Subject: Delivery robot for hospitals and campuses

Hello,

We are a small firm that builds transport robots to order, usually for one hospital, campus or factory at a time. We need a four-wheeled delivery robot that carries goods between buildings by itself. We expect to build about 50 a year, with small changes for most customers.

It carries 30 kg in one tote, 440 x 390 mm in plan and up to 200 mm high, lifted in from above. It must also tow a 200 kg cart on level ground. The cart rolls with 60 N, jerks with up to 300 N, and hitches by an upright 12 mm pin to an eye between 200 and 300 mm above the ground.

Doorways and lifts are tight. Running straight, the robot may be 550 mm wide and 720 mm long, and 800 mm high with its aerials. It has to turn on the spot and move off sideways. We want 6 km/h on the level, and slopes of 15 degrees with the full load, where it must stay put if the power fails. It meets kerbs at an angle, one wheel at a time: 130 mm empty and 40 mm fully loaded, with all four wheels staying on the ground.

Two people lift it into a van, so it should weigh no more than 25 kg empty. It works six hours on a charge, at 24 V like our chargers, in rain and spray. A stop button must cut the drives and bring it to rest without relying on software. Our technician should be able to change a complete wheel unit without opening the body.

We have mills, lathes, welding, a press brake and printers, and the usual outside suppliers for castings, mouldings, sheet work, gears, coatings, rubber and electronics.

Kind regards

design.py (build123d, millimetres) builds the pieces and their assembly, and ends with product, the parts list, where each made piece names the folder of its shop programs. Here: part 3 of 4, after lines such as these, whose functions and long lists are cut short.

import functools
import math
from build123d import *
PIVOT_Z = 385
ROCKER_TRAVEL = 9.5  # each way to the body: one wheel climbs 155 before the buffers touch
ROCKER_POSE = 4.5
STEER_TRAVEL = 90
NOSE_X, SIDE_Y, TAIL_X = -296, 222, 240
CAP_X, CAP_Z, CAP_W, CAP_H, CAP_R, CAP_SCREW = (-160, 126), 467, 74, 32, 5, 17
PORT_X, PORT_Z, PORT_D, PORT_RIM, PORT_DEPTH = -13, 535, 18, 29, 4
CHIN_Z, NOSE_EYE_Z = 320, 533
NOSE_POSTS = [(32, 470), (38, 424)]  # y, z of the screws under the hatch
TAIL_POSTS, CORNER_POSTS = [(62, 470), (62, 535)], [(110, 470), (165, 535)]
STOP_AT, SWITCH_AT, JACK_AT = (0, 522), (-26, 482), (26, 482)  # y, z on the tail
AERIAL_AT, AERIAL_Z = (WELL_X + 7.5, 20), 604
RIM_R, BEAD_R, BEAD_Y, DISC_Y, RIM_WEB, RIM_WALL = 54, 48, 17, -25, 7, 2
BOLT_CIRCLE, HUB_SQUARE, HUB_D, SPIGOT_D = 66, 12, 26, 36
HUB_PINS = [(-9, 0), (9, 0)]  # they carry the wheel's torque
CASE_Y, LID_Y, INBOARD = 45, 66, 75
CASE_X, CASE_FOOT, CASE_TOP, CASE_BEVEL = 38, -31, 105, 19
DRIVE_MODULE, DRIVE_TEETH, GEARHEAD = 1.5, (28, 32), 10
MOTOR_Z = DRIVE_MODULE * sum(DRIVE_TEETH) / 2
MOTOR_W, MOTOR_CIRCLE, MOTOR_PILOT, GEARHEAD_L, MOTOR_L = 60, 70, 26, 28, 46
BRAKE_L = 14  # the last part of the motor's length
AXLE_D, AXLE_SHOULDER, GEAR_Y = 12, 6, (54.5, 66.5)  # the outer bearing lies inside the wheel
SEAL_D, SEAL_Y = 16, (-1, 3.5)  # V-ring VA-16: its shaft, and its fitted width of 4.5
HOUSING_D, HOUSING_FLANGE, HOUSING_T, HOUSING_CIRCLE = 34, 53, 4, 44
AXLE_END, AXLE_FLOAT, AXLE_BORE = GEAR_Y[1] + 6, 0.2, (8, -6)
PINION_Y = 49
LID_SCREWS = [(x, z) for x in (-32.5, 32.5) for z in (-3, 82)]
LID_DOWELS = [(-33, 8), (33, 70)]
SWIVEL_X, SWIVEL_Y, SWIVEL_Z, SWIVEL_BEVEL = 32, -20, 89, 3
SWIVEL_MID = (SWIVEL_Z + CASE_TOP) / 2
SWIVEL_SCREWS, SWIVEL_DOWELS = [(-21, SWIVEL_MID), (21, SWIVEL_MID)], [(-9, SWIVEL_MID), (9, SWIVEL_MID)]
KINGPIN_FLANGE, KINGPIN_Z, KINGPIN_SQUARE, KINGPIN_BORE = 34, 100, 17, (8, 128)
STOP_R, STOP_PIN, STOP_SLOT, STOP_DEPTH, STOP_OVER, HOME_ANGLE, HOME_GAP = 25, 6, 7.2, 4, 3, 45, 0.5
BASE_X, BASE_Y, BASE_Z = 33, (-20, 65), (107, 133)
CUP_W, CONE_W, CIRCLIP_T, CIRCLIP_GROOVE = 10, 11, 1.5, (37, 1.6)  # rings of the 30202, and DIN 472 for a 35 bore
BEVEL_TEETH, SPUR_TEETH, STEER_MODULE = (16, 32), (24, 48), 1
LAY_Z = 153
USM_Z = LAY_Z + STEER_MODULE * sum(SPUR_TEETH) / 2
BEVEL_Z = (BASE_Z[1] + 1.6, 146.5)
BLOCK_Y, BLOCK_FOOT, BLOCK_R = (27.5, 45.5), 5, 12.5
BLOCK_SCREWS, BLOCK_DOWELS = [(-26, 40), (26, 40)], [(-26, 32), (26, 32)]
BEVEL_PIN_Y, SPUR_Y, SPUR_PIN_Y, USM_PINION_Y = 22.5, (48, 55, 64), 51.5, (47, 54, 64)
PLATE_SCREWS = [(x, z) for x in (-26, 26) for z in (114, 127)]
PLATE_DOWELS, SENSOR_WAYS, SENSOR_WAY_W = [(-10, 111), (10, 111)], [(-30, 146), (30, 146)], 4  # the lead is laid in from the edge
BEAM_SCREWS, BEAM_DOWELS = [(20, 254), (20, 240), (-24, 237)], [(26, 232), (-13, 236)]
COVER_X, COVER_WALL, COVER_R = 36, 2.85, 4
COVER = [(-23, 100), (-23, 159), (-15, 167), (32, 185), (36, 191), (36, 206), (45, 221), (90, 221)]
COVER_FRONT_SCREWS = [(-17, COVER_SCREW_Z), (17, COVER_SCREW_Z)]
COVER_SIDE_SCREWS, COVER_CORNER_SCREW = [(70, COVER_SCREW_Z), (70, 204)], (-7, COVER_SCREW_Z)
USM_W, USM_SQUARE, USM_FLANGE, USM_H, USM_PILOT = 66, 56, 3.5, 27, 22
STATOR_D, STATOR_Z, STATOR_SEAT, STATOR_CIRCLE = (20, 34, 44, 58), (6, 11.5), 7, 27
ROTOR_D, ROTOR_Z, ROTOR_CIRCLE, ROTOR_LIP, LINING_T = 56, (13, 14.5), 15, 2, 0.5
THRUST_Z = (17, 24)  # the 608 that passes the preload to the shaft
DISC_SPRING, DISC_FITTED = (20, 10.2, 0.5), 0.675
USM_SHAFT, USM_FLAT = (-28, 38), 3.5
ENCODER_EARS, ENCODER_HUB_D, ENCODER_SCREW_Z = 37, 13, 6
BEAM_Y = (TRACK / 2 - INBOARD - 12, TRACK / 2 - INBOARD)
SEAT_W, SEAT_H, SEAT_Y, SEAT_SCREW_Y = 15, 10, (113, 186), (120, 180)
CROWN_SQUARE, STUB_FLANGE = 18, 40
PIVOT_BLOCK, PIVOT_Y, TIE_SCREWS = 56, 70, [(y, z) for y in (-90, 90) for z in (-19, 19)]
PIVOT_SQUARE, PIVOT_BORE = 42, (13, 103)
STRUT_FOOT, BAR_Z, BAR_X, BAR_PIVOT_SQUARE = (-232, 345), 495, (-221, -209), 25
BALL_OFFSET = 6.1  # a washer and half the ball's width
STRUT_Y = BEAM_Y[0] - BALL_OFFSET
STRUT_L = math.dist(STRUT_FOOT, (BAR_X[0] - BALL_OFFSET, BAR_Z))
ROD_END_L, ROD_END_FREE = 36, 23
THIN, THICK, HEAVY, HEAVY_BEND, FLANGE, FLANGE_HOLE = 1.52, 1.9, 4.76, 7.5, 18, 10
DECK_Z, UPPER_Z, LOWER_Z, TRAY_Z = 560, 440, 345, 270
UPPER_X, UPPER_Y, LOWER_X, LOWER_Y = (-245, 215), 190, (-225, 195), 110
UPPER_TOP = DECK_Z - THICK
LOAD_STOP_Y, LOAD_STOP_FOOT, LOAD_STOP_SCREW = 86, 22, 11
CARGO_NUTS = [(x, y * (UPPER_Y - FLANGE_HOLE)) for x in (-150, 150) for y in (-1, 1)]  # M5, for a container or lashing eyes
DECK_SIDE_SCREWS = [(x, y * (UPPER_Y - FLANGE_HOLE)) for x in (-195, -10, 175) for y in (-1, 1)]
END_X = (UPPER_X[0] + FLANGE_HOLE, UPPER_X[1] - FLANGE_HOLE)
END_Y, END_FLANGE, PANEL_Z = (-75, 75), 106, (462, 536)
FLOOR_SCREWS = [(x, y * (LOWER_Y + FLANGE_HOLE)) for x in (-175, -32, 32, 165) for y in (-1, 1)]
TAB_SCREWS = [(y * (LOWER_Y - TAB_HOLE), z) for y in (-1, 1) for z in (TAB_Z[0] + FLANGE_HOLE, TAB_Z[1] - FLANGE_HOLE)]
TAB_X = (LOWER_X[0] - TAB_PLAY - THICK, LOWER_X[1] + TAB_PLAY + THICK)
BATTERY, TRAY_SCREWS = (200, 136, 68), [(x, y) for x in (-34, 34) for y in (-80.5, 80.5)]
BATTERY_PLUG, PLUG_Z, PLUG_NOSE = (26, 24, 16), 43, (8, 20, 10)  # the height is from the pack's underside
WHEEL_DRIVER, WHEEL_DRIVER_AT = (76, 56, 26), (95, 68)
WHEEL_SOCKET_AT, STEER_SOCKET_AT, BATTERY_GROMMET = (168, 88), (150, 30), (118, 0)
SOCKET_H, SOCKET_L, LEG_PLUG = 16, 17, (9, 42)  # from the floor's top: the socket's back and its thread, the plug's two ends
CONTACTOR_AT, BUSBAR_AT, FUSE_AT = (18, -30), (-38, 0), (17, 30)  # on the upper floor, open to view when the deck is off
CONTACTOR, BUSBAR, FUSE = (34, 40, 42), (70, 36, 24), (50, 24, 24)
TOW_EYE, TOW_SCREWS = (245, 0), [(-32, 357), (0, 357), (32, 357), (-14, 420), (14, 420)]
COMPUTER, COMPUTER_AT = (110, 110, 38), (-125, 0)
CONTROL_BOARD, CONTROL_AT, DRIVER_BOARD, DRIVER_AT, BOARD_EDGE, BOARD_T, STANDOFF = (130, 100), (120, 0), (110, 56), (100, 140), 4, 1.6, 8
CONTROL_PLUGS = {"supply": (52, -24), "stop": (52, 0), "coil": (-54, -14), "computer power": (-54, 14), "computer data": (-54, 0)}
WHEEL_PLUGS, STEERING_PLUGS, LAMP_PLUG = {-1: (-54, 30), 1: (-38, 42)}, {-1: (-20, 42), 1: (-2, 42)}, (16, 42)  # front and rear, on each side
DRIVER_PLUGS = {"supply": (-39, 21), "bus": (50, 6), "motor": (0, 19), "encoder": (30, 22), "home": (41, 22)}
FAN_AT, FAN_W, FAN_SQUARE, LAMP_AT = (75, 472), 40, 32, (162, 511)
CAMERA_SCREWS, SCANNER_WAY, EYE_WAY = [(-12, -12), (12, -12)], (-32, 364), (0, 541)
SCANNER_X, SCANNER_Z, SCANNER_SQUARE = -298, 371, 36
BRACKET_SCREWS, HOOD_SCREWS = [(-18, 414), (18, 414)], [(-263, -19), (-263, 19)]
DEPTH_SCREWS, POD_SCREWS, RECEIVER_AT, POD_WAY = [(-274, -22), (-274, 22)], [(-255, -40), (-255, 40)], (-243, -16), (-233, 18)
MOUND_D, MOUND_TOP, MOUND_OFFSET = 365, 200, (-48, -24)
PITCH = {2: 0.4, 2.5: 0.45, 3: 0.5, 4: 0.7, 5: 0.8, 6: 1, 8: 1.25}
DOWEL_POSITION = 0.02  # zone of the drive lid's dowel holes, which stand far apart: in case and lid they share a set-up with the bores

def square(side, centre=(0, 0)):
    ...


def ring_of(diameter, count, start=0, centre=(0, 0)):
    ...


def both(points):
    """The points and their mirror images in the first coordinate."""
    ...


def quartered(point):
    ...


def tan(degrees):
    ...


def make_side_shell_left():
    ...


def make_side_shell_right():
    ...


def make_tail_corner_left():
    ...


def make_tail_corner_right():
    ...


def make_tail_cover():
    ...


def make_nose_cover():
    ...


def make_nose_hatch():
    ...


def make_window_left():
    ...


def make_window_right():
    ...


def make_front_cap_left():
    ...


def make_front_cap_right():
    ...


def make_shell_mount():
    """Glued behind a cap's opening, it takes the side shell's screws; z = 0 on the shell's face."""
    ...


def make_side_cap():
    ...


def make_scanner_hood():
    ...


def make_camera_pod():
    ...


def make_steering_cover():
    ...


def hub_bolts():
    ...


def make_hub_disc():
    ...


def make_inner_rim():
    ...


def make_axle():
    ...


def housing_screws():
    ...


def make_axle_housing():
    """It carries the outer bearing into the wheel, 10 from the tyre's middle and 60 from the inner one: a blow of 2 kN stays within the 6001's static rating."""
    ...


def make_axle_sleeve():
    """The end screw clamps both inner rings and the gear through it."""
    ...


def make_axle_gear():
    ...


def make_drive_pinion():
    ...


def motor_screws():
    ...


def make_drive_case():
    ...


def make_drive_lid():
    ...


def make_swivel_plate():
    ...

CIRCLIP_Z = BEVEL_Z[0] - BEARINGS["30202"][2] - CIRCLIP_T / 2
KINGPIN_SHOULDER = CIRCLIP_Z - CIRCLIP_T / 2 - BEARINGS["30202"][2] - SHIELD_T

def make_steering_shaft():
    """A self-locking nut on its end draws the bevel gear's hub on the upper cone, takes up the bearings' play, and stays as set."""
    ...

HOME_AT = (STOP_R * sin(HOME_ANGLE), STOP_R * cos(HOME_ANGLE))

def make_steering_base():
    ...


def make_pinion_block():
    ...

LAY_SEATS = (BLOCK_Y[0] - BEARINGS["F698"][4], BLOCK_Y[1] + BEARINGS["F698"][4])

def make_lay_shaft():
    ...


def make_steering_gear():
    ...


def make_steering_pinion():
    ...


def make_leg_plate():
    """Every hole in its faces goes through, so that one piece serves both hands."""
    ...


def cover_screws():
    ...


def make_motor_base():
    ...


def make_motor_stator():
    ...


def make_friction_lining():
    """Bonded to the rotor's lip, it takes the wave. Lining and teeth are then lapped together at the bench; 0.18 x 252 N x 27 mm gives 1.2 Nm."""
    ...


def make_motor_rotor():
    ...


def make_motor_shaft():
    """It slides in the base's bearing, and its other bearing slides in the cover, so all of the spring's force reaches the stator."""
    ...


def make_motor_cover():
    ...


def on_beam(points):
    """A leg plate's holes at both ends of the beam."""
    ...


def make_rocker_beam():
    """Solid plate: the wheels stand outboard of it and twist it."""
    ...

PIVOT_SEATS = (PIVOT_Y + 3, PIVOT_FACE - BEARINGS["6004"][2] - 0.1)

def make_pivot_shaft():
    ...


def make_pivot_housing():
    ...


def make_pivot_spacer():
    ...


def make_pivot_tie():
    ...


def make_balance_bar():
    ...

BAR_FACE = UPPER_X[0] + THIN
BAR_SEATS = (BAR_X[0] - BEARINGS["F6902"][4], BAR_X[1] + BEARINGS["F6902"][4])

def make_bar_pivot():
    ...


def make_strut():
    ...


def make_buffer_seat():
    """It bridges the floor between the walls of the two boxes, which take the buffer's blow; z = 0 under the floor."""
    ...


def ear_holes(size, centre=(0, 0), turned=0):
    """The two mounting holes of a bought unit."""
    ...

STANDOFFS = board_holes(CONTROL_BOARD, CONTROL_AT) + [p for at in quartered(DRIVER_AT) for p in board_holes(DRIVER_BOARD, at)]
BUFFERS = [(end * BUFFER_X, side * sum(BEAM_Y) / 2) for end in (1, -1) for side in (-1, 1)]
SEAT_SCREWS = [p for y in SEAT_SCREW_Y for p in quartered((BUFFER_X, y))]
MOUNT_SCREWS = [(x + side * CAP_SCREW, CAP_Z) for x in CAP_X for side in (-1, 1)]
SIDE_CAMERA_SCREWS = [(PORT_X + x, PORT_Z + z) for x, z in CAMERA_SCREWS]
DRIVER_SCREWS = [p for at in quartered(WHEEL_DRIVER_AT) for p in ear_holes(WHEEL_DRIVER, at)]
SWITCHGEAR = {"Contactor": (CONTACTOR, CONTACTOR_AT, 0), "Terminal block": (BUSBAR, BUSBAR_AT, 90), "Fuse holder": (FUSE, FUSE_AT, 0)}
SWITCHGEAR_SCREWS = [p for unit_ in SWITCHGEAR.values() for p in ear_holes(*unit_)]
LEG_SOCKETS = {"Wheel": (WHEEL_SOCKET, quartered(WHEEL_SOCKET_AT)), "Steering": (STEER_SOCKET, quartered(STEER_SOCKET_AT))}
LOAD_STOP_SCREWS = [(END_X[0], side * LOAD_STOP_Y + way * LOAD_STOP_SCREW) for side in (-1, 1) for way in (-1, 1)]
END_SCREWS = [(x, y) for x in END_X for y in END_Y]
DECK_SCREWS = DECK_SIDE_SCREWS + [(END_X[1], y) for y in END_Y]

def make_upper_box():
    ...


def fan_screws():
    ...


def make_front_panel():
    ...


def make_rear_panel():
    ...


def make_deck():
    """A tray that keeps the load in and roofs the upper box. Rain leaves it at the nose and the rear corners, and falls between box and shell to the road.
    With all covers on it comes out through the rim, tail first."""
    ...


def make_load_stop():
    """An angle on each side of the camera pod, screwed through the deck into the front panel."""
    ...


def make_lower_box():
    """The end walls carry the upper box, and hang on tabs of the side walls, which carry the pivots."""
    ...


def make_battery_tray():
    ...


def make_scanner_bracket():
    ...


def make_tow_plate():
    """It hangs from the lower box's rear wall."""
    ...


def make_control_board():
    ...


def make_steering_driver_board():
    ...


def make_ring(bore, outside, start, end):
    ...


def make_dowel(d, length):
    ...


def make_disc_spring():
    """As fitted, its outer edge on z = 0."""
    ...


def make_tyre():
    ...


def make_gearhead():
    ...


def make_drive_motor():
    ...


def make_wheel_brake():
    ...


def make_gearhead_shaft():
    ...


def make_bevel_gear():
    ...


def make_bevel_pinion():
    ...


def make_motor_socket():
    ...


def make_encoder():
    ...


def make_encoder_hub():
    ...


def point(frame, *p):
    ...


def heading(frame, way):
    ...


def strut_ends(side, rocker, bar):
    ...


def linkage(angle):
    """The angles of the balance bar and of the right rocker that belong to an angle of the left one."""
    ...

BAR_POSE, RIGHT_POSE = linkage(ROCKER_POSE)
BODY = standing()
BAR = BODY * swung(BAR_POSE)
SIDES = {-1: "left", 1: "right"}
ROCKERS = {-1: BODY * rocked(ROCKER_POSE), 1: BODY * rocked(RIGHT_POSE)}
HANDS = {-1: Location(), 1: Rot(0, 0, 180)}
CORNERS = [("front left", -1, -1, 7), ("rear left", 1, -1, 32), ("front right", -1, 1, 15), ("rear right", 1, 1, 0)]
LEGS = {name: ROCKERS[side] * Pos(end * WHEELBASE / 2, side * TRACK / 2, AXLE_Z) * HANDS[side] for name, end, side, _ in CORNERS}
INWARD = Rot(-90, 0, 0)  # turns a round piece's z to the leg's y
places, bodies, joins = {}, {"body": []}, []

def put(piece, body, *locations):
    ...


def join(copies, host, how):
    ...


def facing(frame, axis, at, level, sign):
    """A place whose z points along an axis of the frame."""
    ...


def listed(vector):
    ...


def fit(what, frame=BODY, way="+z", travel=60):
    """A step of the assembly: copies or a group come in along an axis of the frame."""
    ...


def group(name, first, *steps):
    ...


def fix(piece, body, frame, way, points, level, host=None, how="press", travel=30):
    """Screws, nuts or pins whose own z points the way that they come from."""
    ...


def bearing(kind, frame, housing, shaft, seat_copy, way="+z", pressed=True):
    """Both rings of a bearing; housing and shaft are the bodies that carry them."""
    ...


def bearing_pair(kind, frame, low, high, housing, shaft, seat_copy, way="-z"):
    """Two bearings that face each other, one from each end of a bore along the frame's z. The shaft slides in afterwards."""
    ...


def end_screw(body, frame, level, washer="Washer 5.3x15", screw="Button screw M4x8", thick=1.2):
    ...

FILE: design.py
def ultrasonic_motor(name, rocker, frame, spin):
    turning, rotor_body = frame * Rot(0, 0, spin), f"{name} rotor"
    base, stator, cover = (put(piece, rocker, frame) for piece in ("Motor base", "Motor stator", "Motor cover"))
    ceramic = join(put("Piezo ring", rocker, frame), stator, "glue")
    socket = join(join(put("Motor socket", rocker, frame), base, "glue"), ceramic, "solder")  # its neck seals the cover's notch, and its joints are potted
    shaft, rotor, lining = (put(piece, rotor_body, turning) for piece in ("Motor shaft", "Motor rotor", "Friction lining"))
    lined = group(f"{name} lined rotor", rotor, fit(join(lining, rotor, "glue"), frame, "-z"))
    low = bearing("688", frame * Pos(0, 0, STATOR_SEAT - 3.5), rocker, rotor_body, base)
    high = bearing("608", frame * Pos(0, 0, THRUST_Z[0]), rocker, rotor_body, cover, pressed=False)
    join(high[1], shaft, "press")
    springs = put("Disc spring", rocker, frame * Pos(0, 0, THRUST_Z[1]), frame * Pos(0, 0, THRUST_Z[1] + 2 * DISC_FITTED) * Rot(180, 0, 0))
    encoder = put("Encoder", rocker, frame * Pos(0, 0, USM_H)) + put("Encoder hub", rotor_body, frame * Pos(0, 0, USM_H))
    return shaft, stator + rotor, group(
        f"{name} steering motor", base, low[2], fit(socket, frame), fit(group(f"{name} stator", stator, fit(ceramic, frame, "-z")), frame),
        fix("Cap screw M2.5x8", rocker, frame, "+z", ring_of(STATOR_CIRCLE, 4, 45), STATOR_SEAT + 2.5),
        fit(group(f"{name} rotor", shaft, fit(lined, frame), fix("Cap screw M2x5", rotor_body, turning, "+z", ring_of(ROTOR_CIRCLE, 3), ROTOR_Z[1]), high[2]), frame),
        *(fit([spring], frame) for spring in springs),
        fit(cover, frame), fix("Cap screw M2x6", rocker, frame, "-z", cover_screws(), 2.2),
        fit(encoder, frame), fix("Cap screw M2x5", rocker, frame, "+z", ring_of(ENCODER_EARS, 2), USM_H + 2),
        fix("Set screw M3x3", rotor_body, frame, "+y", [(0, USM_H + ENCODER_SCREW_Z)], 6))


def drive_unit(name, leg, rolled):
    swivel, wheel, output = f"{name} swivel", f"{name} wheel", f"{name} motor shaft"
    axis, hub = leg * INWARD, leg * INWARD * Rot(0, 0, -rolled)
    # The wheel's gear has a tooth at the top when it has not rolled, and the pinion a gap below
    spin = Rot(0, 0, 180 / DRIVE_TEETH[0] + rolled * DRIVE_TEETH[1] / DRIVE_TEETH[0])
    motor, pinion_frame = leg * Pos(0, INBOARD, MOTOR_Z) * INWARD, leg * Pos(0, 0, MOTOR_Z) * INWARD * spin
    case, lid = put("Drive case", swivel, leg), put("Drive lid", swivel, leg)
    axle, gear, pinion = put("Axle", wheel, hub), put("Axle gear", wheel, hub), put("Drive pinion", output, pinion_frame)
    gearmotor = sum((put(piece, swivel, motor) for piece in ("Gearhead", "Wheel brake", "Drive motor")), []) + put("Gearhead shaft", output, motor * spin)
    housing = put("Axle housing", swivel, axis)
    outer, inner = bearing("6001", axis * Pos(0, 0, AXLE_SHOULDER), swivel, wheel, housing), bearing("6901", axis * Pos(0, 0, GEAR_Y[1]), swivel, wheel, lid, "-z")
    join(outer[1], axle, "press")  # a tube in the housing's bore backs the inner ring
    closed = group(f"{name} lid", lid, inner[2], fit(gearmotor, axis), fix("Cap screw M4x12", swivel, leg, "+y", motor_screws(), INBOARD + 4, travel=90),
                   fit(pinion, axis, "-z"), fix("Set screw M3x6", output, pinion_frame, "+y", [(0, PINION_Y + 3.5)], 11))
    pinned = group(f"{name} axle", axle, fix("Dowel 4x10", wheel, hub, "-z", HUB_PINS, 6.2 - BEAD_Y, axle),
                   fix("V-ring", wheel, hub, "+z", [(0, 0)], SEAL_Y[0], axle, travel=80))
    housed = group(f"{name} axle housing", housing, outer[2], fit(pinned, axis, "-z", 80), fit(put("Axle sleeve", wheel, hub), axis))
    unit_ = group(f"{name} drive", case, fit(housed, axis, "-z"), fix("Cap screw M4x12", swivel, leg, "-y", housing_screws(), CASE_Y - HOUSING_T),
                  fit(put("Key 4x4x12", wheel, hub * Pos(AXLE_D / 2 - 2.5, 0, sum(GEAR_Y) / 2)), hub, "+x", 6), fit(gear, axis),
                  fix("Dowel 3x10", swivel, leg, "+y", LID_DOWELS, LID_Y - 5, case),
                  fit(closed, axis), fix("Cap screw M4x12", swivel, leg, "+y", LID_SCREWS, INBOARD - 4.5), end_screw(wheel, hub, AXLE_END))
    rim, disc = put("Inner rim", wheel, hub), put("Hub disc", wheel, hub)
    tyred = group(f"{name} wheel", rim, fit(put("Tyre", wheel, hub), hub, "-z"), fit(disc, hub, "-z"), fix("Cap screw M5x10", wheel, hub, "-z", hub_bolts(), DISC_Y + 5))
    return gearmotor, pinion + gear, (fit(unit_, axis, travel=120) + fix("Cap screw M6x35", swivel, leg, "+y", SWIVEL_SCREWS, INBOARD - 6, travel=50)
                                      + fit(tyred, hub, "-z", 80) + fix("Cap screw M4x12", wheel, hub, "-z", square(HUB_SQUARE), DISC_Y + 4))


joints, couples, drives = [], [], []


def hinge(name, on, moves, frame, way, at=(0, 0, 0), **more):
    joints.append({"name": name, "type": "hinge", "on": on, "moves": moves, "at": listed(point(frame, *at)), "axis": listed(heading(frame, way)), **more})


def build_leg(name, end, side, rolled):
    leg, rocker, swivel, lay = LEGS[name], f"{SIDES[side]} rocker", f"{name} swivel", f"{name} lay shaft"
    lay_frame, usm = leg * Pos(0, 0, LAY_Z) * INWARD, leg * Pos(0, INBOARD, USM_Z) * INWARD
    gap = 180 / SPUR_TEETH[0]  # with the lay shaft not yet turned, the motor's pinion has a gap toward the gear
    base, bridge = put("Steering base", rocker, leg), put("Pinion block", rocker, leg)
    plate = put("Leg plate", rocker, leg if end != side else leg * Pos(0, BASE_Y[1] + INBOARD, 0) * Rot(0, 0, 180))
    foot, shaft = put("Swivel plate", swivel, leg), put("Steering shaft", swivel, leg)
    kingpin_steps = fix("Circlip", rocker, leg, "+z", [(0, 0)], CIRCLIP_Z, base, "snap")
    kingpin_steps += bearing_pair("30202", leg, CIRCLIP_Z + CIRCLIP_T / 2, CIRCLIP_Z - CIRCLIP_T / 2, rocker, swivel, base, "+z")
    stop_pin = join(put("Dowel 6x16", swivel, leg * Pos(0, STOP_R, BASE_Z[0] + STOP_DEPTH - HOME_GAP - 16)), foot, "press")
    turntable = group(f"{name} swivel", foot, fit(stop_pin, leg), fit(shaft, leg), fix("Cap screw M4x12", swivel, leg, "-z", square(KINGPIN_SQUARE), SWIVEL_Z + 4.5),
                      fix("Dowel 5x16", swivel, leg, "+y", SWIVEL_DOWELS, CASE_Y - 8, foot), fix("Bearing shield", swivel, leg, "+z", [(0, 0)], KINGPIN_SHOULDER, travel=45),
                      fit(put("Key 3x3x8", swivel, leg * Pos(3.2, 0, BEVEL_Z[0] + 6)), leg, "+x", 40))
    crown = put("Bevel gear", swivel, leg * Pos(0, 0, LAY_Z) * Rot(180, 0, 0))
    lay_frame *= Rot(0, 0, 180 / BEVEL_TEETH[0])
    gap -= 180 / BEVEL_TEETH[0] * SPUR_TEETH[1] / SPUR_TEETH[0]
    lay_shaft, gear, bevel = (put(piece, lay, lay_frame) for piece in ("Lay shaft", "Steering gear", "Bevel pinion"))
    lay_steps = bearing_pair("F698", lay_frame, *LAY_SEATS, rocker, lay, bridge)
    geared = group(f"{name} lay shaft", lay_shaft, fit(gear, lay_frame), fix("Dowel 2x16", lay, lay_frame, "+x", [(0, SPUR_PIN_Y)], -8, lay_shaft))
    bridged = group(f"{name} pinion block", bridge, lay_steps, fit(geared, lay_frame), fit(bevel, lay_frame, "-z"),
                    fix("Dowel 2x12", lay, lay_frame, "+x", [(0, BEVEL_PIN_Y)], -6, lay_shaft, travel=45))
    motor_shaft, motor_pair, motor = ultrasonic_motor(name, rocker, usm, gap)
    pinion_frame = usm * Pos(0, 0, -INBOARD) * Rot(0, 0, gap)
    pinion = put("Steering pinion", f"{name} rotor", pinion_frame)
    backed = group(f"{name} leg plate", plate, fit(motor, usm), fix("Cap screw M4x12", rocker, usm, "+z", square(USM_SQUARE), USM_FLANGE, travel=45), fit(pinion, usm, "-z"),
                   fix("Set screw M3x5", f"{name} rotor", pinion_frame, "+x", [(0, USM_PINION_Y[0] + 3.5)], USM_FLAT + 5, travel=40))
    gearmotor, drive_pair, drive_steps = drive_unit(name, leg, rolled)
    built = group(f"{name} leg", base, kingpin_steps, fix("Dowel 3x10", rocker, leg, "+z", BLOCK_DOWELS, BASE_Z[1] - 5.5, base),
                  fix("Dowel 3x10", rocker, leg, "+y", PLATE_DOWELS, BASE_Y[1] - 5, base),
                  fix("Home sensor", rocker, leg, "+z", [HOME_AT], BASE_Z[0] + STOP_DEPTH, base, "glue"), fit(turntable, leg, "-z"), fit(crown, leg),
                  fix("Self-locking nut M10x1", swivel, leg, "+z", [(0, 0)], BEVEL_Z[1]),
                  fit(bridged, leg), fix("Cap screw M4x12", rocker, leg, "+z", BLOCK_SCREWS, BASE_Z[1] + BLOCK_FOOT, travel=60), fit(backed, usm),
                  fix("Cap screw M5x20", rocker, leg, "+y", PLATE_SCREWS, INBOARD, travel=70),
                  drive_steps, fit(put("Steering cover", rocker, leg), leg, "-y", 110), fix("Button screw M3x8", rocker, leg, "-y", COVER_FRONT_SCREWS, COVER[0][0]),
                  *(fix("Button screw M3x8", rocker, leg, way, [*COVER_SIDE_SCREWS, COVER_CORNER_SCREW], level) for way, level in (("+x", COVER_X), ("-x", -COVER_X))))
    # Wheels and their motors turn about the robot's -y on both sides, which is forward
    ahead = (0, side, 0)
    hinge(f"{name} steering", rocker, swivel, leg, (0, 0, 1), range=[-STEER_TRAVEL, STEER_TRAVEL])
    hinge(f"{name} wheel", swivel, f"{name} wheel", leg, ahead)
    hinge(f"{name} motor shaft", swivel, f"{name} motor shaft", leg, ahead, (0, 0, MOTOR_Z))
    hinge(f"{name} lay shaft", rocker, lay, leg, (0, 1, 0), (0, 0, LAY_Z))
    hinge(f"{name} rotor", rocker, f"{name} rotor", leg, (0, 1, 0), (0, 0, USM_Z))
    couples.extend([{"follows": f"{name} motor shaft", "drive": f"{name} wheel", "ratio": -DRIVE_TEETH[1] / DRIVE_TEETH[0], "between": drive_pair},
                    {"follows": f"{name} lay shaft", "drive": f"{name} steering", "ratio": BEVEL_TEETH[1] / BEVEL_TEETH[0], "between": bevel + crown},
                    {"follows": f"{name} rotor", "drive": f"{name} lay shaft", "ratio": -SPUR_TEETH[1] / SPUR_TEETH[0], "between": pinion + gear}])
    steer, roll = SPUR_TEETH[1] / SPUR_TEETH[0] * BEVEL_TEETH[1] / BEVEL_TEETH[0], GEARHEAD * DRIVE_TEETH[1] / DRIVE_TEETH[0]
    # Ultrasonic motor: it holds by friction and slips at 1.2 Nm, and runs on at half of that; 180 rpm.
    # Wheel motor: 0.38 Nm rated at 3000 rpm, 1.3 Nm at 23 A for a second, 4000 rpm at most.
    drives.extend([{"joint": f"{name} steering", "by": motor_pair, "rated": round(0.6 * steer * 0.9, 1), "peak": round(1.2 * steer * 0.9, 1),
                    "speed": 180 * 6 / steer, "brake": True},  # no separate brake: the rotor's friction holds
                   {"joint": f"{name} wheel", "by": gearmotor[2:], "rated": round(0.38 * roll * 0.85, 1), "peak": round(1.3 * roll * 0.85, 1), "speed": round(4000 * 6 / roll),
                    "brake": True}])
    return fit(built, leg, "-y", 60) + fix("Cap screw M5x20", rocker, leg, "+y", [(-end * side * x, z) for x, z in BEAM_SCREWS], INBOARD + BEAM_Y[1] - BEAM_Y[0], travel=40)


def build_rocker(side):
    """Gives the steps for the pivot, and those for the beam with its legs."""
    rocker, frame = f"{SIDES[side]} rocker", ROCKERS[side] * HANDS[side]
    fixed, turning = (f * Pos(0, 0, PIVOT_Z) * Rot(90, 0, 0) for f in (BODY * HANDS[side], frame))
    housing, shaft, beam = put("Pivot housing", "body", fixed), put("Pivot shaft", rocker, turning), put("Rocker beam", rocker, frame)
    first, second = (bearing("6004", fixed * Pos(0, 0, z), "body", rocker, housing) for z in PIVOT_SEATS)
    seated = group(f"{SIDES[side]} pivot", housing, first[2], fit(put("Pivot spacer", "body", fixed), fixed), second[2])
    pivot = (fit(seated, travel=100) + fix("Button screw M5x10", "body", fixed, "+z", square(PIVOT_SQUARE), LOWER_Y) + fit(shaft, fixed)
             + end_screw(rocker, turning * Rot(180, 0, 0), 0.1 - PIVOT_SEATS[0], "Washer 8.4x24", "Cap screw M8x16", 2))
    pins = fix("Dowel 5x20", rocker, frame, "-y", on_beam(BEAM_DOWELS), -BEAM_Y[0] - 1, beam)
    legged = group(rocker, beam, pins, *(build_leg(*corner) for corner in CORNERS if corner[2] == side))
    return pivot, fit(legged, turning, travel=200) + fix("Cap screw M6x20", rocker, turning, "+z", square(CROWN_SQUARE), BEAM_Y[1], travel=120)


loops = []


def build_balance():
    """The bar on its pivot with both struts; and the screws that tie the struts to the beams."""
    fixed, frame = (facing(f, "x", (0, BAR_Z), x, 1) for f, x in ((BODY, BAR_FACE), (BAR, BAR_X[0])))
    pivot, bar = put("Bar pivot", "body", fixed), put("Balance bar", "balance bar", frame)
    steps = bearing_pair("F6902", frame, BAR_SEATS[0] - BAR_X[0], BAR_SEATS[1] - BAR_X[0], "balance bar", "body", bar)
    steps += fit(pivot, fixed, "-z") + end_screw("body", fixed, BAR_SEATS[1] - BAR_FACE + 0.1, "Washer 6.4x18", "Cap screw M6x12", 1.6)
    feet = []
    for side, hand in SIDES.items():
        strut, rocker = f"{hand} strut", f"{hand} rocker"
        low, high = strut_ends(side, ROCKERS[side], BAR)
        up, forward = (high - low).normalized(), heading(BODY, (1, 0, 0))
        middle, half = Plane((low + high) / 2, forward - up * forward.dot(up), up).location, round(STRUT_L - 2 * ROD_END_FREE) / 2
        foot, head = facing(ROCKERS[side], "y", STRUT_FOOT, side * BEAM_Y[0], -side), facing(BAR, "x", (side * STRUT_Y, BAR_Z), BAR_X[0], -1)
        ends = [put("Rod end", strut, middle * place) + put("Rod end ball", body, pin * Pos(0, 0, BALL_OFFSET))
                for place, body, pin in ((Pos(0, 0, -STRUT_L / 2) * Rot(0, 0, 90), rocker, foot), (Pos(0, 0, STRUT_L / 2) * Rot(180, 0, 0), "balance bar", head))]
        linked = group(strut, put("Strut", strut, middle), *(fit(group(f"{strut} end {way}", end, fix("Thin nut M6", strut, middle, back, [(0, 0)], sign * (half + 3))),
                                                                 middle, way)
                                                            for end, way, back, sign in zip(ends, ("-z", "+z"), ("+z", "-z"), (-1, 1))))
        steps += fix("Washer 6.4x12", "balance bar", head, "+z", [(0, 0)], 0) + fit(linked, head) + fix("Cap screw M6x20", "balance bar", head, "+z", [(0, 0)], BALL_OFFSET + 4.5)
        feet += fit(put("Washer 6.4x12", rocker, foot), ROCKERS[side], "-x", 80) + fix("Cap screw M6x20", rocker, foot, "+z", [(0, 0)], BALL_OFFSET + 4.5)
        joints.append({"name": strut, "type": "ball", "on": rocker, "moves": strut, "at": listed(low), "axis": listed(up), "range": [-14, 14]})
        loops.append({"between": [strut, "balance bar"], "at": listed(high), "type": "ball"})
    return fit(group("balance", bar, steps), way="+x") + fix("Button screw M4x8", "body", fixed, "-z", square(BAR_PIVOT_SQUARE), -THIN), feet


def at_body(piece):
    return put(piece, "body", BODY)


def nuts(d, sheet, way, points, level):
    return fix(f"Clinch nut M{d}", "body", BODY, way, points, level, sheet, travel=12)


def screws(piece, way, points, level, travel=30):
    return fix(piece, "body", BODY, way, points, level, travel=travel)


def inserts(d, host, way, points, level):
    return fix(f"Insert M{d}", "body", BODY, way, points, level, host, travel=12)


def build_lower_box(pivots):
    box, floor = at_body("Lower box"), LOWER_Z + THICK
    steps = [{"put": box}] + nuts(5, box, "+z", TRAY_SCREWS, floor) + nuts(3, box, "-z", DRIVER_SCREWS, LOWER_Z)
    steps += nuts(4, box, "+x", BRACKET_SCREWS + both(NOSE_POSTS[1:]), LOWER_X[0] + THICK) + nuts(5, box, "-x", TOW_SCREWS, LOWER_X[1] - THICK)
    steps += nuts(4, box, "+x", TAB_SCREWS, LOWER_X[0] + THICK) + nuts(4, box, "-x", TAB_SCREWS, LOWER_X[1] - THICK)
    steps += screws("Button screw M4x8", "-x", TAB_SCREWS, TAB_X[0]) + screws("Button screw M4x8", "+x", TAB_SCREWS, TAB_X[1])
    steps += screws("Grommet 18", "+z", [BATTERY_GROMMET], LOWER_Z, 110) + screws("Split grommet", "-x", [SCANNER_WAY], LOWER_X[0] + THICK)
    for kind, (d, points) in LEG_SOCKETS.items():  # wired while the box is open; their nuts are outside
        steps += screws(f"{kind} socket", "+z", points, floor, 110) + screws(f"Lock nut M{d}", "-z", points, LOWER_Z)
    steps += pivots
    for way, sign in (("+x", 1), ("-x", -1)):
        steps += fit(put("Pivot tie", "body", facing(BODY, "x", (0, PIVOT_Z), sign * PIVOT_BLOCK / 2, sign)), travel=100)
        steps += screws("Button screw M5x10", way, [(y, PIVOT_Z + z) for y, z in TIE_SCREWS], sign * (PIVOT_BLOCK / 2 + THICK))
    steps += screws("Wheel driver", "+z", quartered(WHEEL_DRIVER_AT), floor, 110) + screws("Button screw M3x6", "+z", DRIVER_SCREWS, floor + 2, 110)
    return steps + fit(at_body("Tow plate"), way="+x") + screws("Button screw M5x10", "+x", TOW_SCREWS, LOWER_X[1] + HEAVY)


def build_upper_box(balance):
    box, floor, wall = at_body("Upper box"), UPPER_Z + THIN, UPPER_Y - THIN
    steps = (nuts(4, box, "+z", FLOOR_SCREWS + SEAT_SCREWS, floor) + nuts(4, box, "-z", ear_holes(COMPUTER, COMPUTER_AT), UPPER_Z)
             + nuts(4, box, "-z", DECK_SIDE_SCREWS, UPPER_TOP - THIN) + fit(join(put("Standoff", "body", *(BODY * Pos(*p, UPPER_Z) for p in STANDOFFS)), box, "press"), way="-z"))
    steps += nuts(3, box, "-z", SWITCHGEAR_SCREWS, UPPER_Z) + fix("Blind nut M5", "body", BODY, "-z", CARGO_NUTS, UPPER_TOP - THIN, box, travel=12)
    for way, sign in (("+y", -1), ("-y", 1)):
        steps += nuts(4, box, way, MOUNT_SCREWS, sign * wall) + nuts(3, box, way, SIDE_CAMERA_SCREWS, sign * wall)
    for piece, x, way in (("Front panel", END_X[0], "-x"), ("Rear panel", END_X[1], "+x")):
        panel, rows, sides = at_body(piece), [(x, y) for y in END_Y], [(x, z) for z in PANEL_Z]
        fitted = [nuts(4, panel, "+z", rows, floor + THIN), nuts(4, panel, "-z", LOAD_STOP_SCREWS if x < 0 else rows, UPPER_TOP - THIN),
                  nuts(4, panel, "+y", sides, THIN - wall), nuts(4, panel, "-y", sides, wall - THIN)]
        if x < 0:
            fitted += [nuts(4, panel, "+x", both(NOSE_POSTS[:1]), BAR_FACE), nuts(3, panel, "-x", fan_screws(), UPPER_X[0]), screws("Fan", "+x", both([FAN_AT]), BAR_FACE),
                       screws("Cap screw M3x14", "+x", fan_screws(), BAR_FACE + 10), screws("Split grommet", "+x", [EYE_WAY], UPPER_X[0]),
                       screws("Lamp", "-x", both([LAMP_AT]), UPPER_X[0]), screws("Thin nut M8x1", "+x", both([LAMP_AT]), BAR_FACE), balance]
        steps += fit(group(piece, panel, *fitted), way=way) + screws("Button screw M4x8", "-y", sides, -UPPER_Y) + screws("Button screw M4x8", "+y", sides, UPPER_Y)
    steps = fit(group("upper box", box, steps), travel=130) + screws("Button screw M4x8", "-z", FLOOR_SCREWS + END_SCREWS, UPPER_Z - THICK, 110)
    steps += fit(put("Buffer seat", "body", *(BODY * Pos(x, 0, UPPER_Z) * Rot(0, 0, 180 * (y < 0)) for x, y in BUFFERS)), way="-z", travel=110)
    return steps + screws("Cap screw M4x14", "-z", SEAT_SCREWS, UPPER_Z - SEAT_H, 110) + fit(put("Buffer", "body", *(BODY * Pos(*p, UPPER_Z - SEAT_H) for p in BUFFERS)), way="-z")


def driver_board(end, side):
    """A steering driver's place in the body; its plugs lie toward the middle."""
    return Pos(end * DRIVER_AT[0], side * DRIVER_AT[1], UPPER_Z + STANDOFF) * HANDS[side]


def build_electronics():
    level = UPPER_Z + STANDOFF
    steps = screws("Computer", "+z", [COMPUTER_AT], UPPER_Z + THIN, 130) + screws("Button screw M4x8", "+z", ear_holes(COMPUTER, COMPUTER_AT), UPPER_Z + THIN + 2, 130)
    for piece, (_, at, turned) in SWITCHGEAR.items():
        steps += fit(put(piece, "body", BODY * Pos(*at, UPPER_Z + THIN) * Rot(0, 0, turned)), travel=130)
    steps += screws("Button screw M3x6", "+z", SWITCHGEAR_SCREWS, UPPER_Z + THIN + 2, 130) + screws("Control board", "+z", [CONTROL_AT], level, 130)
    steps += fit(put("Steering driver board", "body", *(BODY * driver_board(end, side) for _, end, side, _ in CORNERS)), travel=130)
    steps += screws("Cap screw M3x6", "+z", STANDOFFS, level + BOARD_T, 130)
    for way, sign in (("-y", -1), ("+y", 1)):
        steps += screws("Camera", way, [(PORT_X, PORT_Z)], sign * UPPER_Y) + screws("Cap screw M3x12", way, SIDE_CAMERA_SCREWS, sign * (UPPER_Y + 7))
    hood, top = at_body("Scanner hood"), SCANNER_Z + HEAVY
    scanner = group("scanner", at_body("Scanner bracket"), fit(put("Laser scanner", "body", BODY * Pos(SCANNER_X, 0, SCANNER_Z)), way="-z"),
                    screws("Button screw M3x8", "+z", square(SCANNER_SQUARE, (SCANNER_X, 0)), top),
                    fit(group("hood", hood, inserts(3, hood, "-z", HOOD_SCREWS, top))), screws("Button screw M3x8", "-z", HOOD_SCREWS, SCANNER_Z))
    steps += fit(scanner, way="-x") + screws("Button screw M4x10", "-x", BRACKET_SCREWS, LOWER_X[0] - HEAVY, 120)
    battery = put("Battery", "body", BODY * Pos(0, 0, TRAY_Z + THICK))
    packed = group("battery", at_body("Battery tray"), fit(battery, travel=90), fix("Battery pad", "body", BODY, "+z", [(0, 0)], TRAY_Z + THICK + BATTERY[2], battery, "glue"))
    steps += fit(packed, way="-z", travel=90) + screws("Button screw M5x10", "-z", TRAY_SCREWS, LOWER_Z - THICK, 90)
    plug = put("Battery plug", "body", BODY * Pos(0, 0, TRAY_Z + THICK))
    return steps + fit(join(plug, battery, "press"), way="+x", travel=20)  # its contacts' springs hold it


def build_covers():
    nose, tail, pod, eye = at_body("Nose cover"), at_body("Tail cover"), at_body("Camera pod"), [(y, NOSE_EYE_Z + z) for y, z in CAMERA_SCREWS]
    camera = put("Camera", "body", facing(BODY, "x", (0, NOSE_EYE_Z), NOSE_X + 27, -1))
    steps = fit(group("nose", nose, inserts(3, nose, "+x", eye, NOSE_X + 20), fit(camera, way="+x"), screws("Cap screw M3x12", "+x", eye, NOSE_X + 27)), way="-x", travel=130)
    for post, wall in zip(NOSE_POSTS, (UPPER_X[0], LOWER_X[0])):
        steps += screws("Cap screw M4x8", "-x", both([post]), wall - 3, 110)
    steps += fit(join(at_body("Nose hatch"), nose, "snap"), way="-x")
    aerial = join(put("Insert M6", "body", BODY * Pos(*AERIAL_AT, AERIAL_Z)), tail, "press")
    steps += fit(group("tail", tail, inserts(4, tail, "-x", both(TAIL_POSTS), UPPER_X[1]), fit(aerial), screws("Aerial", "+z", [AERIAL_AT], AERIAL_Z),
                       screws("Stop button", "+x", [STOP_AT], TAIL_X + 0.5, 60), screws("Stop button nut", "-x", [STOP_AT], TAIL_X - 3, 60),
                       fix("Main switch", "body", BODY, "+x", [SWITCH_AT], TAIL_X + 0.5, tail, "snap"),
                       screws("Charging socket", "+x", [JACK_AT], TAIL_X + 0.5), screws("Thin nut M8x1", "-x", [JACK_AT], TAIL_X - 3)), way="+x", travel=110)
    for side, hand in SIDES.items():
        corner, posts = at_body(f"Tail corner {hand}"), [(side * y, z) for y, z in CORNER_POSTS]
        steps += fit(group(f"{hand} tail corner", corner, inserts(4, corner, "-x", posts, UPPER_X[1])), BODY * Rot(0, -28, 0), "+x", 160)
    steps += screws("Button screw M4x8", "-x", both(TAIL_POSTS + CORNER_POSTS), UPPER_X[1] - THIN)
    deck = at_body("Deck")
    steps += fit(group("deck", deck, fit(join(at_body("Deck seal"), deck, "glue"), way="-z"),
                       fit(put("Split grommet", "body", BODY * Pos(*POD_WAY, UPPER_TOP) * Rot(0, 0, 90))), screws("Depth camera", "+z", [(DEPTH_SCREWS[0][0], 0)], DECK_Z),
                       fix("Satellite receiver", "body", BODY, "+z", [RECEIVER_AT], DECK_Z, deck, "glue"),
                       fit(group("pod", pod, inserts(3, pod, "-z", POD_SCREWS, DECK_Z))), screws("Button screw M3x6", "-z", DEPTH_SCREWS + POD_SCREWS, UPPER_TOP)), travel=150)
    steps += fit(put("Load stop", "body", *(BODY * Pos(0, side * LOAD_STOP_Y, 0) for side in SIDES)), travel=80)
    steps += screws("Button screw M4x8", "+z", DECK_SCREWS, DECK_Z, 80) + screws("Button screw M4x10", "+z", LOAD_STOP_SCREWS, DECK_Z + THICK, 80)
    for side, hand in SIDES.items():
        shell, out, back = at_body(f"Side shell {hand}"), "-+"[side > 0] + "y", "+-"[side > 0] + "y"
        frames = [facing(BODY, "y", (x, CAP_Z), side * SIDE_Y, side) * HANDS[side] for x in CAP_X]
        mounts, panes = join(put("Shell mount", "body", *frames), shell, "glue"), join(at_body(f"Window {hand}") + at_body(f"Front cap {hand}"), shell, "glue")
        steps += fit(group(f"{hand} shell", shell, fit(panes, way="+x"), fit(mounts, way=back)), way=out, travel=200)
        steps += screws("Cap screw M4x8", out, MOUNT_SCREWS, side * (UPPER_Y + 3), 70)
        steps += fit([join(put("Side cap", "body", frame), [mount], "snap")[0] for frame, mount in zip(frames, mounts)], way=out)
    return steps


hinge("left rocker", "body", "left rocker", BODY, (0, 1, 0), (0, 0, PIVOT_Z), range=[-ROCKER_TRAVEL - ROCKER_POSE, linkage(-ROCKER_TRAVEL)[1] - ROCKER_POSE], holds_by="load")
hinge("right rocker", "body", "right rocker", BODY, (0, 1, 0), (0, 0, PIVOT_Z), range=[-ROCKER_TRAVEL - RIGHT_POSE, linkage(-ROCKER_TRAVEL)[1] - RIGHT_POSE], holds_by="load")
hinge("balance bar", "body", "balance bar", BODY, (1, 0, 0), (BAR_X[0], 0, BAR_Z), range=sorted(side * linkage(-ROCKER_TRAVEL)[0] - BAR_POSE for side in SIDES), holds_by="load")
pivots, rockers = zip(*(build_rocker(side) for side in SIDES))
balance, strut_feet = build_balance()
order = build_lower_box(sum(pivots, [])) + build_upper_box(balance) + build_electronics() + sum(rockers, []) + strut_feet
for kind, (_, points) in LEG_SOCKETS.items():  # the legs are plugged in from below
    order += fit(put(f"{kind} plug", "body", *(BODY * Pos(*p, LOWER_Z + THICK) for p in points)), way="-z", travel=20)
order += build_covers()
order += fit(put("Mound", "body", Pos(LEGS["front left"].position.X + MOUND_OFFSET[0], LEGS["front left"].position.Y + MOUND_OFFSET[1], 0)), Location(), "-x", 500)

# ================================================================ Cables
# Rails. Battery 25.2 V, 60 A, through its plug to the fuse holder. Drive rail 24 V, 50 A: 50 A fuse, contactor, terminal block, and from there the
#   four wheel drivers (15 A fuse, 8 A, 25 A peak in the windings, 2.5 mm2) and the four steering driver boards (5 A fuse). Control rail 24 V: 5 A fuse,
#   main switch, control board, which makes 12 V, 2.5 A for the computer and the lamps, and 3.3 V for itself. The computer gives 5 V to its sensors and
#   12 V to both fans. About 72 W on the level with a load, the brakes at their holding voltage: 6.3 hours.
# Wheel motors: phases, brake and Hall sensors in one sleeve from their drivers. Steering motors: two phases of 130 V from their driver boards, cut off
#   from the battery by transformers; these boards also read each encoder and home sensor. All eight drivers take their orders by CAN bus.
# Stop button: in series with the contactor's coil on the control board, so it cuts the drive rail. Rolling motors keep that rail alive, so the button also
#   feeds each wheel driver's enable input, by a fourth core in its bus cable. Without that voltage, whatever the cause, the wheel drivers let their motors
#   run free, and the brakes close by their springs.
# Cameras, depth camera, laser scanner, satellite receiver and aerial: to the computer.
# Charging socket: through a 5 A fuse and a blocking diode in the fuse holder to the battery, so that its pin is dead.
cables = []


def through(body, frame, at, way):
    return [body, listed(point(frame, *at)), listed(heading(frame, tuple(way)).normalized())]


def run(d, corners, body="body", frame=BODY):
    """Points along straights with round corners of four diameters' radius, or what the straights leave room for."""
    corners = [Vector(c) for c in corners]
    ways = [(b - a).normalized() for a, b in zip(corners, corners[1:])]
    wants = [0, *(4 * d * tan(a.get_angle(b) / 2) for a, b in zip(ways, ways[1:])), 0]
    shares = [min(1, (b - a).length / max(u + v, 1)) for a, b, u, v in zip(corners, corners[1:], wants, wants[1:])]
    points = [(corners[0], ways[0])]
    for k in range(1, len(corners) - 1):
        reach = wants[k] * min(shares[k - 1:k + 1])
        points += [(corners[k] - ways[k - 1] * reach, ways[k - 1]), (corners[k] + ways[k] * reach, ways[k])]
    points.append((corners[-1], ways[-1]))
    return [through(body, frame, *p) for p, before in zip(points, [None, *points]) if not before or (p[0] - before[0]).length > 1]


def in_body(frame, at):
    return point(BODY.inverse() * frame, *at)


def bight(start, points, end):
    """Points of a cable that hangs free between start and end."""
    chain = [Vector(p) for p in (start, *points, end)]
    return [through("body", BODY, p, (p - a).normalized() + (b - p).normalized()) for a, p, b in zip(chain, chain[1:], chain[2:])]


def cable(d, *corners, finish="black rubber"):
    cables.append({"d": d, "finish": finish, "through": run(d, corners)})


def down_to(at, level):
    """The last two corners of a cable that comes down on a plug."""
    return [(at[0], at[1], level), at]


def on_control(at, side=1):
    return CONTROL_AT[0] + at[0], CONTROL_AT[1] + side * at[1], UPPER_Z + STANDOFF + BOARD_T


LOWER_FLOOR, UPPER_FLOOR, UNDER_FLOOR, RED, GREY = LOWER_Z + THICK, UPPER_Z + THIN, UPPER_Z - 16, "red plastic", "grey plastic"

FUSE_TOP, BUSBAR_TOP, DRIVER_TOP, COMPUTER_TOP = UPPER_FLOOR + FUSE[2], UPPER_FLOOR + BUSBAR[2], LOWER_FLOOR + WHEEL_DRIVER[2], UPPER_FLOOR + COMPUTER[2]
COMPUTER_X, BUSBAR_END = [COMPUTER_AT[0] + side * COMPUTER[0] / 2 for side in (-1, 1)], BUSBAR[0] / 2
TERMINAL_Z, RISER_Y = 459, 70  # the heavy cables' terminals, and where cables pass the upper floor
PLUG_END, SOCKET_BACK = LOWER_FLOOR - LEG_PLUG[1], LOWER_FLOOR + SOCKET_H
# Where each wheel motor's loop lies, toward its own end and side; it is long enough for full steering on a dropped rocker
LOOPS = {"front left": [(145, 69, 258), (107, 3, 239), (117, -25, 217), (152, -26, 189)],
         "rear left": [(152, 74, 262), (88, 47, 221), (66, 68, 186), (89, 101, 162), (145, 115, 160)],
         "front right": [(151, 81, 269), (65, 74, 255), (42, 105, 234), (60, 130, 207)],
         "rear right": [(148, 71, 262), (108, 1, 251), (122, -32, 236), (151, -35, 215)]}
STEERING_BIGHT = (188, 20, 8)  # slack for the rocker's travel: x, y, and the sag under the motor's lead


def wire_supply():
    pole, plug, way = BATTERY[0] / 2 - PLUG_NOSE[0], TRAY_Z + THICK + PLUG_Z, BATTERY_GROMMET[0]  # the cores run through the plug to its contacts
    for side, x, y, finish in ((1, 30, FUSE_AT[1] + FUSE[1] / 2, RED), (-1, -26, -BUSBAR_END, "black rubber")):
        cable(5, (pole, side * 3, plug), (way, side * 3, plug), (way, side * 3, UNDER_FLOOR + 3), (x, side * (RISER_Y + 6), UNDER_FLOOR + 3),
              (x, side * (RISER_Y + 6), TERMINAL_Z), (x, y, TERMINAL_Z), finish=finish)
    cable(5, (CONTACTOR_AT[0], FUSE_AT[1] - FUSE[1] / 2, TERMINAL_Z), (CONTACTOR_AT[0], CONTACTOR_AT[1] + CONTACTOR[1] / 2, TERMINAL_Z), finish=RED)
    cable(5, (CONTACTOR_AT[0] - CONTACTOR[0] / 2, -18, TERMINAL_Z), (BUSBAR_AT[0] + BUSBAR[1] / 2, -18, TERMINAL_Z), finish=RED)
    jack, switch = TAIL_X - 12.5, TAIL_X - 16.6
    cable(2, (jack, JACK_AT[0] + 1.5, JACK_AT[1]), *down_to((38, JACK_AT[0] + 11, FUSE_TOP), JACK_AT[1]), finish=RED)
    cable(2, (jack, JACK_AT[0] - 1.5, JACK_AT[1]), *down_to((-24, JACK_AT[0] - 1.5, BUSBAR_TOP), JACK_AT[1]))
    cable(3, *down_to((38, 21, FUSE_TOP), 488)[::-1], (190, SWITCH_AT[0] - 2, 488), (205, SWITCH_AT[0] - 2, SWITCH_AT[1]), (switch, SWITCH_AT[0] - 2, SWITCH_AT[1]), finish=RED)
    cable(3, (switch, SWITCH_AT[0] + 2, SWITCH_AT[1]), *down_to(on_control(CONTROL_PLUGS["supply"]), SWITCH_AT[1]), finish=RED)
    cable(3, *down_to((-24, -18, BUSBAR_TOP), 506)[::-1], *down_to(on_control((CONTROL_PLUGS["supply"][0], CONTROL_PLUGS["supply"][1] - 4)), 506))
    cable(4, (TAIL_X - 37.5, *STOP_AT), *down_to(on_control(CONTROL_PLUGS["stop"]), STOP_AT[1]))
    cable(3, *down_to((*CONTACTOR_AT, UPPER_FLOOR + CONTACTOR[2]), 499)[::-1], *down_to(on_control(CONTROL_PLUGS["coil"]), 499))
    for key in ("computer power", "computer data"):
        cable(4, (COMPUTER_X[1], CONTROL_PLUGS[key][1], 471), *down_to(on_control(CONTROL_PLUGS[key]), 471), finish=GREY)


def wire_sensors():
    for side in SIDES:
        cable(4, (PORT_X, side * UPPER_Y, PORT_Z), (PORT_X, side * 40, PORT_Z), *down_to((-85, side * 44, COMPUTER_TOP), PORT_Z))
        for y, z, finish in ((44, 454, RED), (41, 457, "black plastic")):
            cable(1.5, (BAR_FACE + 5, side * (FAN_AT[0] - FAN_W / 2), z), (BAR_FACE + 5, side * y, z), (BAR_FACE + 5, side * y, 445), (COMPUTER_X[0], side * y, 445), finish=finish)
        cable(3, (UPPER_X[0] + 9, side * LAMP_AT[0], LAMP_AT[1]), (100, side * LAMP_AT[0], LAMP_AT[1]), *down_to(on_control(LAMP_PLUG, side), LAMP_AT[1]))
    cable(4, (NOSE_X + 27, *EYE_WAY), *down_to((-165, 0, COMPUTER_TOP), EYE_WAY[1]))
    way = POD_WAY
    cable(3.5, (DEPTH_SCREWS[0][0] + 10, way[1] + 1.2, 575), (way[0], way[1] + 1.2, 575), (way[0], way[1] + 1.2, 535), *down_to((-165, 22, COMPUTER_TOP), 535))
    cable(2, (RECEIVER_AT[0] + 9, RECEIVER_AT[1] + 12.5, DECK_Z + 7.5), (way[0], way[1] - 1.8, DECK_Z + 13), (way[0], way[1] - 1.8, 530), *down_to((-150, 11, COMPUTER_TOP), 530))
    cable(3.5, (SCANNER_X + 25, -18, SCANNER_WAY[1]), (-258, -18, SCANNER_WAY[1]), (-238, *SCANNER_WAY), (-200, *SCANNER_WAY), (-190, -RISER_Y, 400),
          (-175, -RISER_Y, UNDER_FLOOR), (-175, -RISER_Y, 464), (-175, -COMPUTER[1] / 2, 464))
    cable(2.5, (*AERIAL_AT, AERIAL_Z - 8), (*AERIAL_AT, 534), *down_to((-100, AERIAL_AT[1] + 2, COMPUTER_TOP), 534))


def wire_leg(name, end, side):
    leg, rocker, middle = LEGS[name], f"{SIDES[side]} rocker", end * side  # middle: the leg's x toward the robot's middle
    plug = lambda key: tuple(point(driver_board(end, side), *DRIVER_PLUGS[key], BOARD_T))
    # The wheel's driver: supply, orders, and the loop to the motor
    x = BUSBAR_AT[0] - 6 + 5 * end
    cable(6, (x, side * BUSBAR_END, TERMINAL_Z), (x, side * (RISER_Y + 2), TERMINAL_Z), (x, side * (RISER_Y + 2), UNDER_FLOOR - 5),
          *down_to((106 if end > 0 else -112, side * 46, DRIVER_TOP), UNDER_FLOOR - 5))
    cable(3, *down_to((end * 84, side * 90, DRIVER_TOP), 479)[::-1], *[(30, side * RISER_Y, 479)] * (end < 0), *down_to(on_control(WHEEL_PLUGS[end], side), 479), finish=GREY)
    socket = (end * WHEEL_SOCKET_AT[0], side * WHEEL_SOCKET_AT[1])
    cable(12, *down_to((end * 86, side * 68, DRIVER_TOP), 416)[::-1], *down_to((*socket, SOCKET_BACK), 416))
    outlet = (middle * 9, INBOARD + GEARHEAD_L + MOTOR_L - BRAKE_L, MOTOR_Z + MOTOR_W / 2 + 7)
    loop = bight((*socket, PLUG_END), [(end * x, side * y, z) for x, y, z in LOOPS[name]], in_body(leg, outlet))
    cables.append({"d": 12, "finish": "black rubber",
                   "through": [through("body", BODY, (*socket, PLUG_END), (0, 0, -1)), *loop, through(f"{name} swivel", leg, outlet, (-middle, 0, 0))]})
    # The steering's board: supply and orders; motor, encoder and home sensor
    cable(4, *down_to((BUSBAR_AT[0] + 12 * end, side * 30, BUSBAR_TOP), 505)[::-1], *down_to(plug("supply"), 505))
    cable(3, *down_to(on_control(STEERING_PLUGS[end], side), 499)[::-1], *down_to(plug("bus"), 499), finish=GREY)
    way_x, way_z = SENSOR_WAYS[1]
    sensor = [(*HOME_AT, BASE_Z[0] + 28), (*HOME_AT, way_z), (way_x, 32, way_z), (way_x, 120, way_z), (way_x + middle * 4, 146, USM_Z - 14)]
    motor = [(0, INBOARD + 13, USM_Z - USM_W / 2 - 4), (0, 120, USM_Z - USM_W / 2 - 4), (middle * 20, 146, USM_Z - 28)]
    encoder = [(middle * 15, INBOARD + USM_H + 8, USM_Z), (middle * 36, INBOARD + USM_H + 8, USM_Z), (middle * 42, 142, USM_Z - 4)]
    sag = in_body(leg, motor[-1]).Z - STEERING_BIGHT[2]
    for k, (key, d, lead, (u, v)) in enumerate((("motor", 4, motor, (0, 2.2)), ("encoder", 4, encoder, (0, -2.2)), ("home", 2, sensor, (3.4, 0)))):
        x, y, level = end * STEER_SOCKET_AT[0] + u, side * STEER_SOCKET_AT[1] + v, 481 + 6 * k
        riser = (end * (STEER_SOCKET_AT[0] - 8 + 8 * k), side * RISER_Y)
        cable(d, *down_to((x, y, SOCKET_BACK), UNDER_FLOOR + 4)[::-1], (*riser, UNDER_FLOOR + 4), (*riser, level), *down_to(plug(key), level))
        slack = bight(in_body(leg, lead[-1]), [(end * (STEERING_BIGHT[0] - 5 * k), side * (STEERING_BIGHT[1] + 6 * k), sag + 4 * k)], (x, y, PLUG_END))
        cables.append({"d": d, "finish": "black rubber", "through": run(d, lead, rocker, leg) + slack + [through("body", BODY, (x, y, PLUG_END), (0, 0, 1))]})


wire_supply()
wire_sensors()
for corner in CORNERS:
    wire_leg(*corner[:3])


def copies(part, piece):
    return [place * part for place in places[piece]]


def made(folder, material, finish):
    return {"folder": folder, "material": material, "finish": finish}


def bought(name, finish=None, grams=None, **more):
    return {"bought": name, **({"finish": finish} if finish else {}), **({"grams": grams} if grams else {}), **more}


def male(d, start, end, pitch=None):
    return [{"male": True, "d": d, "pitch": pitch or PITCH[d], "from": [0, 0, start], "to": [0, 0, end]}]


def female(d, points, depth, pitch=None):
    return [{"male": False, "d": d, "pitch": pitch or PITCH[d], "from": [*p, 0], "to": [*p, depth]} for p in points]


def plug_thread(d):
    return [{"male": False, "d": d, "pitch": 1, "from": [0, 0, -LEG_PLUG[0]], "to": [0, 0, -SOCKET_L]}]


def lid_joint(dowel_y, bore_y):
    """Tolerances of the drive case or its lid. The datums are the face where they meet, the axle's bore, and the top edge."""
    return {"general": "ISO 2768-mK", "datums": [[0, LID_Y, SWIVEL_MID], [0, bore_y, 0], [0, dowel_y, CASE_TOP]],
            "features": [{"at": [x, dowel_y, z], "size": "H7", "position": DOWEL_POSITION} for x, z in LID_DOWELS]}


def steered(angle):
    """Every wheel turned with its motor toward the middle: 90 runs sideways, and about 47 spins on the spot."""
    return {f"{name} steering": -end * side * angle for name, end, side, _ in CORNERS}


if __name__ == "__main__":
    assembly = Compound(children=[
        *copies(make_side_shell_left(), "Side shell left"),  # Side shell left
        *copies(make_side_shell_right(), "Side shell right"),  # Side shell right
        *copies(make_nose_cover(), "Nose cover"),  # Nose cover
        *copies(make_nose_hatch(), "Nose hatch"),  # Nose hatch
        *copies(make_tail_cover(), "Tail cover"),  # Tail cover
        *copies(make_tail_corner_left(), "Tail corner left"),  # Tail corner left
        *copies(make_tail_corner_right(), "Tail corner right"),  # Tail corner right
        *copies(make_window_left(), "Window left"),  # Window left
        *copies(make_window_right(), "Window right"),  # Window right
        *copies(make_front_cap_left(), "Front cap left"),  # Front cap left
        *copies(make_front_cap_right(), "Front cap right"),  # Front cap right
        *copies(make_side_cap(), "Side cap"),  # Side cap
        *copies(make_shell_mount(), "Shell mount"),  # Shell mount
        *copies(make_scanner_hood(), "Scanner hood"),  # Scanner hood
        *copies(make_camera_pod(), "Camera pod"),  # Camera pod
        *copies(make_steering_cover(), "Steering cover"),  # Steering cover
        *copies(make_deck(), "Deck"),  # Deck
        *copies(make_load_stop(), "Load stop"),  # Load stop
        *copies(make_upper_box(), "Upper box"),  # Upper box
        *copies(make_front_panel(), "Front panel"),  # Front panel
        *copies(make_rear_panel(), "Rear panel"),  # Rear panel
        *copies(make_lower_box(), "Lower box"),  # Lower box
        *copies(make_battery_tray(), "Battery tray"),  # Battery tray
        *copies(make_scanner_bracket(), "Scanner bracket"),  # Scanner bracket
        *copies(make_pivot_tie(), "Pivot tie"),  # Pivot tie
        *copies(make_tow_plate(), "Tow plate"),  # Tow plate
        *copies(make_pivot_housing(), "Pivot housing"),  # Pivot housing
        *copies(make_pivot_spacer(), "Pivot spacer"),  # Pivot spacer
        *copies(make_buffer_seat(), "Buffer seat"),  # Buffer seat
        *copies(make_rocker_beam(), "Rocker beam"),  # Rocker beam
        *copies(make_balance_bar(), "Balance bar"),  # Balance bar
        *copies(make_bar_pivot(), "Bar pivot"),  # Bar pivot
        *copies(make_strut(), "Strut"),  # Strut
        *copies(make_leg_plate(), "Leg plate"),  # Leg plate
        *copies(make_steering_base(), "Steering base"),  # Steering base
        *copies(make_pinion_block(), "Pinion block"),  # Pinion block
        *copies(make_swivel_plate(), "Swivel plate"),  # Swivel plate
        *copies(make_drive_case(), "Drive case"),  # Drive case
        *copies(make_drive_lid(), "Drive lid"),  # Drive lid
        *copies(make_axle_housing(), "Axle housing"),  # Axle housing
        *copies(make_axle_sleeve(), "Axle sleeve"),  # Axle sleeve
        *copies(make_hub_disc(), "Hub disc"),  # Hub disc
        *copies(make_inner_rim(), "Inner rim"),  # Inner rim
        *copies(make_motor_base(), "Motor base"),  # Motor base
        *copies(make_motor_cover(), "Motor cover"),  # Motor cover
        *copies(make_motor_rotor(), "Motor rotor"),  # Motor rotor
        *copies(make_friction_lining(), "Friction lining"),  # Friction lining
        *copies(make_motor_stator(), "Motor stator"),  # Motor stator
        *copies(make_motor_shaft(), "Motor shaft"),  # Motor shaft
        *copies(make_lay_shaft(), "Lay shaft"),  # Lay shaft
        *copies(make_steering_shaft(), "Steering shaft"),  # Steering shaft
        *copies(make_axle(), "Axle"),  # Axle
        *copies(make_pivot_shaft(), "Pivot shaft"),  # Pivot shaft
        *copies(make_steering_pinion(), "Steering pinion"),  # Steering pinion
        *copies(make_drive_pinion(), "Drive pinion"),  # Drive pinion
        *copies(make_axle_gear(), "Axle gear"),  # Axle gear
        *copies(make_steering_gear(), "Steering gear"),  # Steering gear
        *copies(make_control_board(), "Control board"),  # Control board
        *copies(make_steering_driver_board(), "Steering driver board"),  # Steering driver board
        *copies(make_tyre(), "Tyre"),  # Tyre
        *copies(make_gearhead(), "Gearhead"),  # Gearhead
        *copies(make_drive_motor(), "Drive motor"),  # Drive motor
        *copies(make_wheel_brake(), "Wheel brake"),  # Wheel brake
        *copies(make_gearhead_shaft(), "Gearhead shaft"),  # Gearhead shaft
        *copies(make_bevel_gear(), "Bevel gear"),  # Bevel gear
        *copies(make_bevel_pinion(), "Bevel pinion"),  # Bevel pinion
        *copies(make_ring(*STATOR_D[2:], STATOR_Z[0] - 0.5, STATOR_Z[0]), "Piezo ring"),  # Piezo ring
        *copies(make_motor_socket(), "Motor socket"),  # Motor socket
        *copies(make_disc_spring(), "Disc spring"),  # Disc spring
        *copies(make_encoder(), "Encoder"),  # Encoder
        *copies(make_encoder_hub(), "Encoder hub"),  # Encoder hub
        *copies(make_dowel(4, 24), "Home sensor"),  # Home sensor
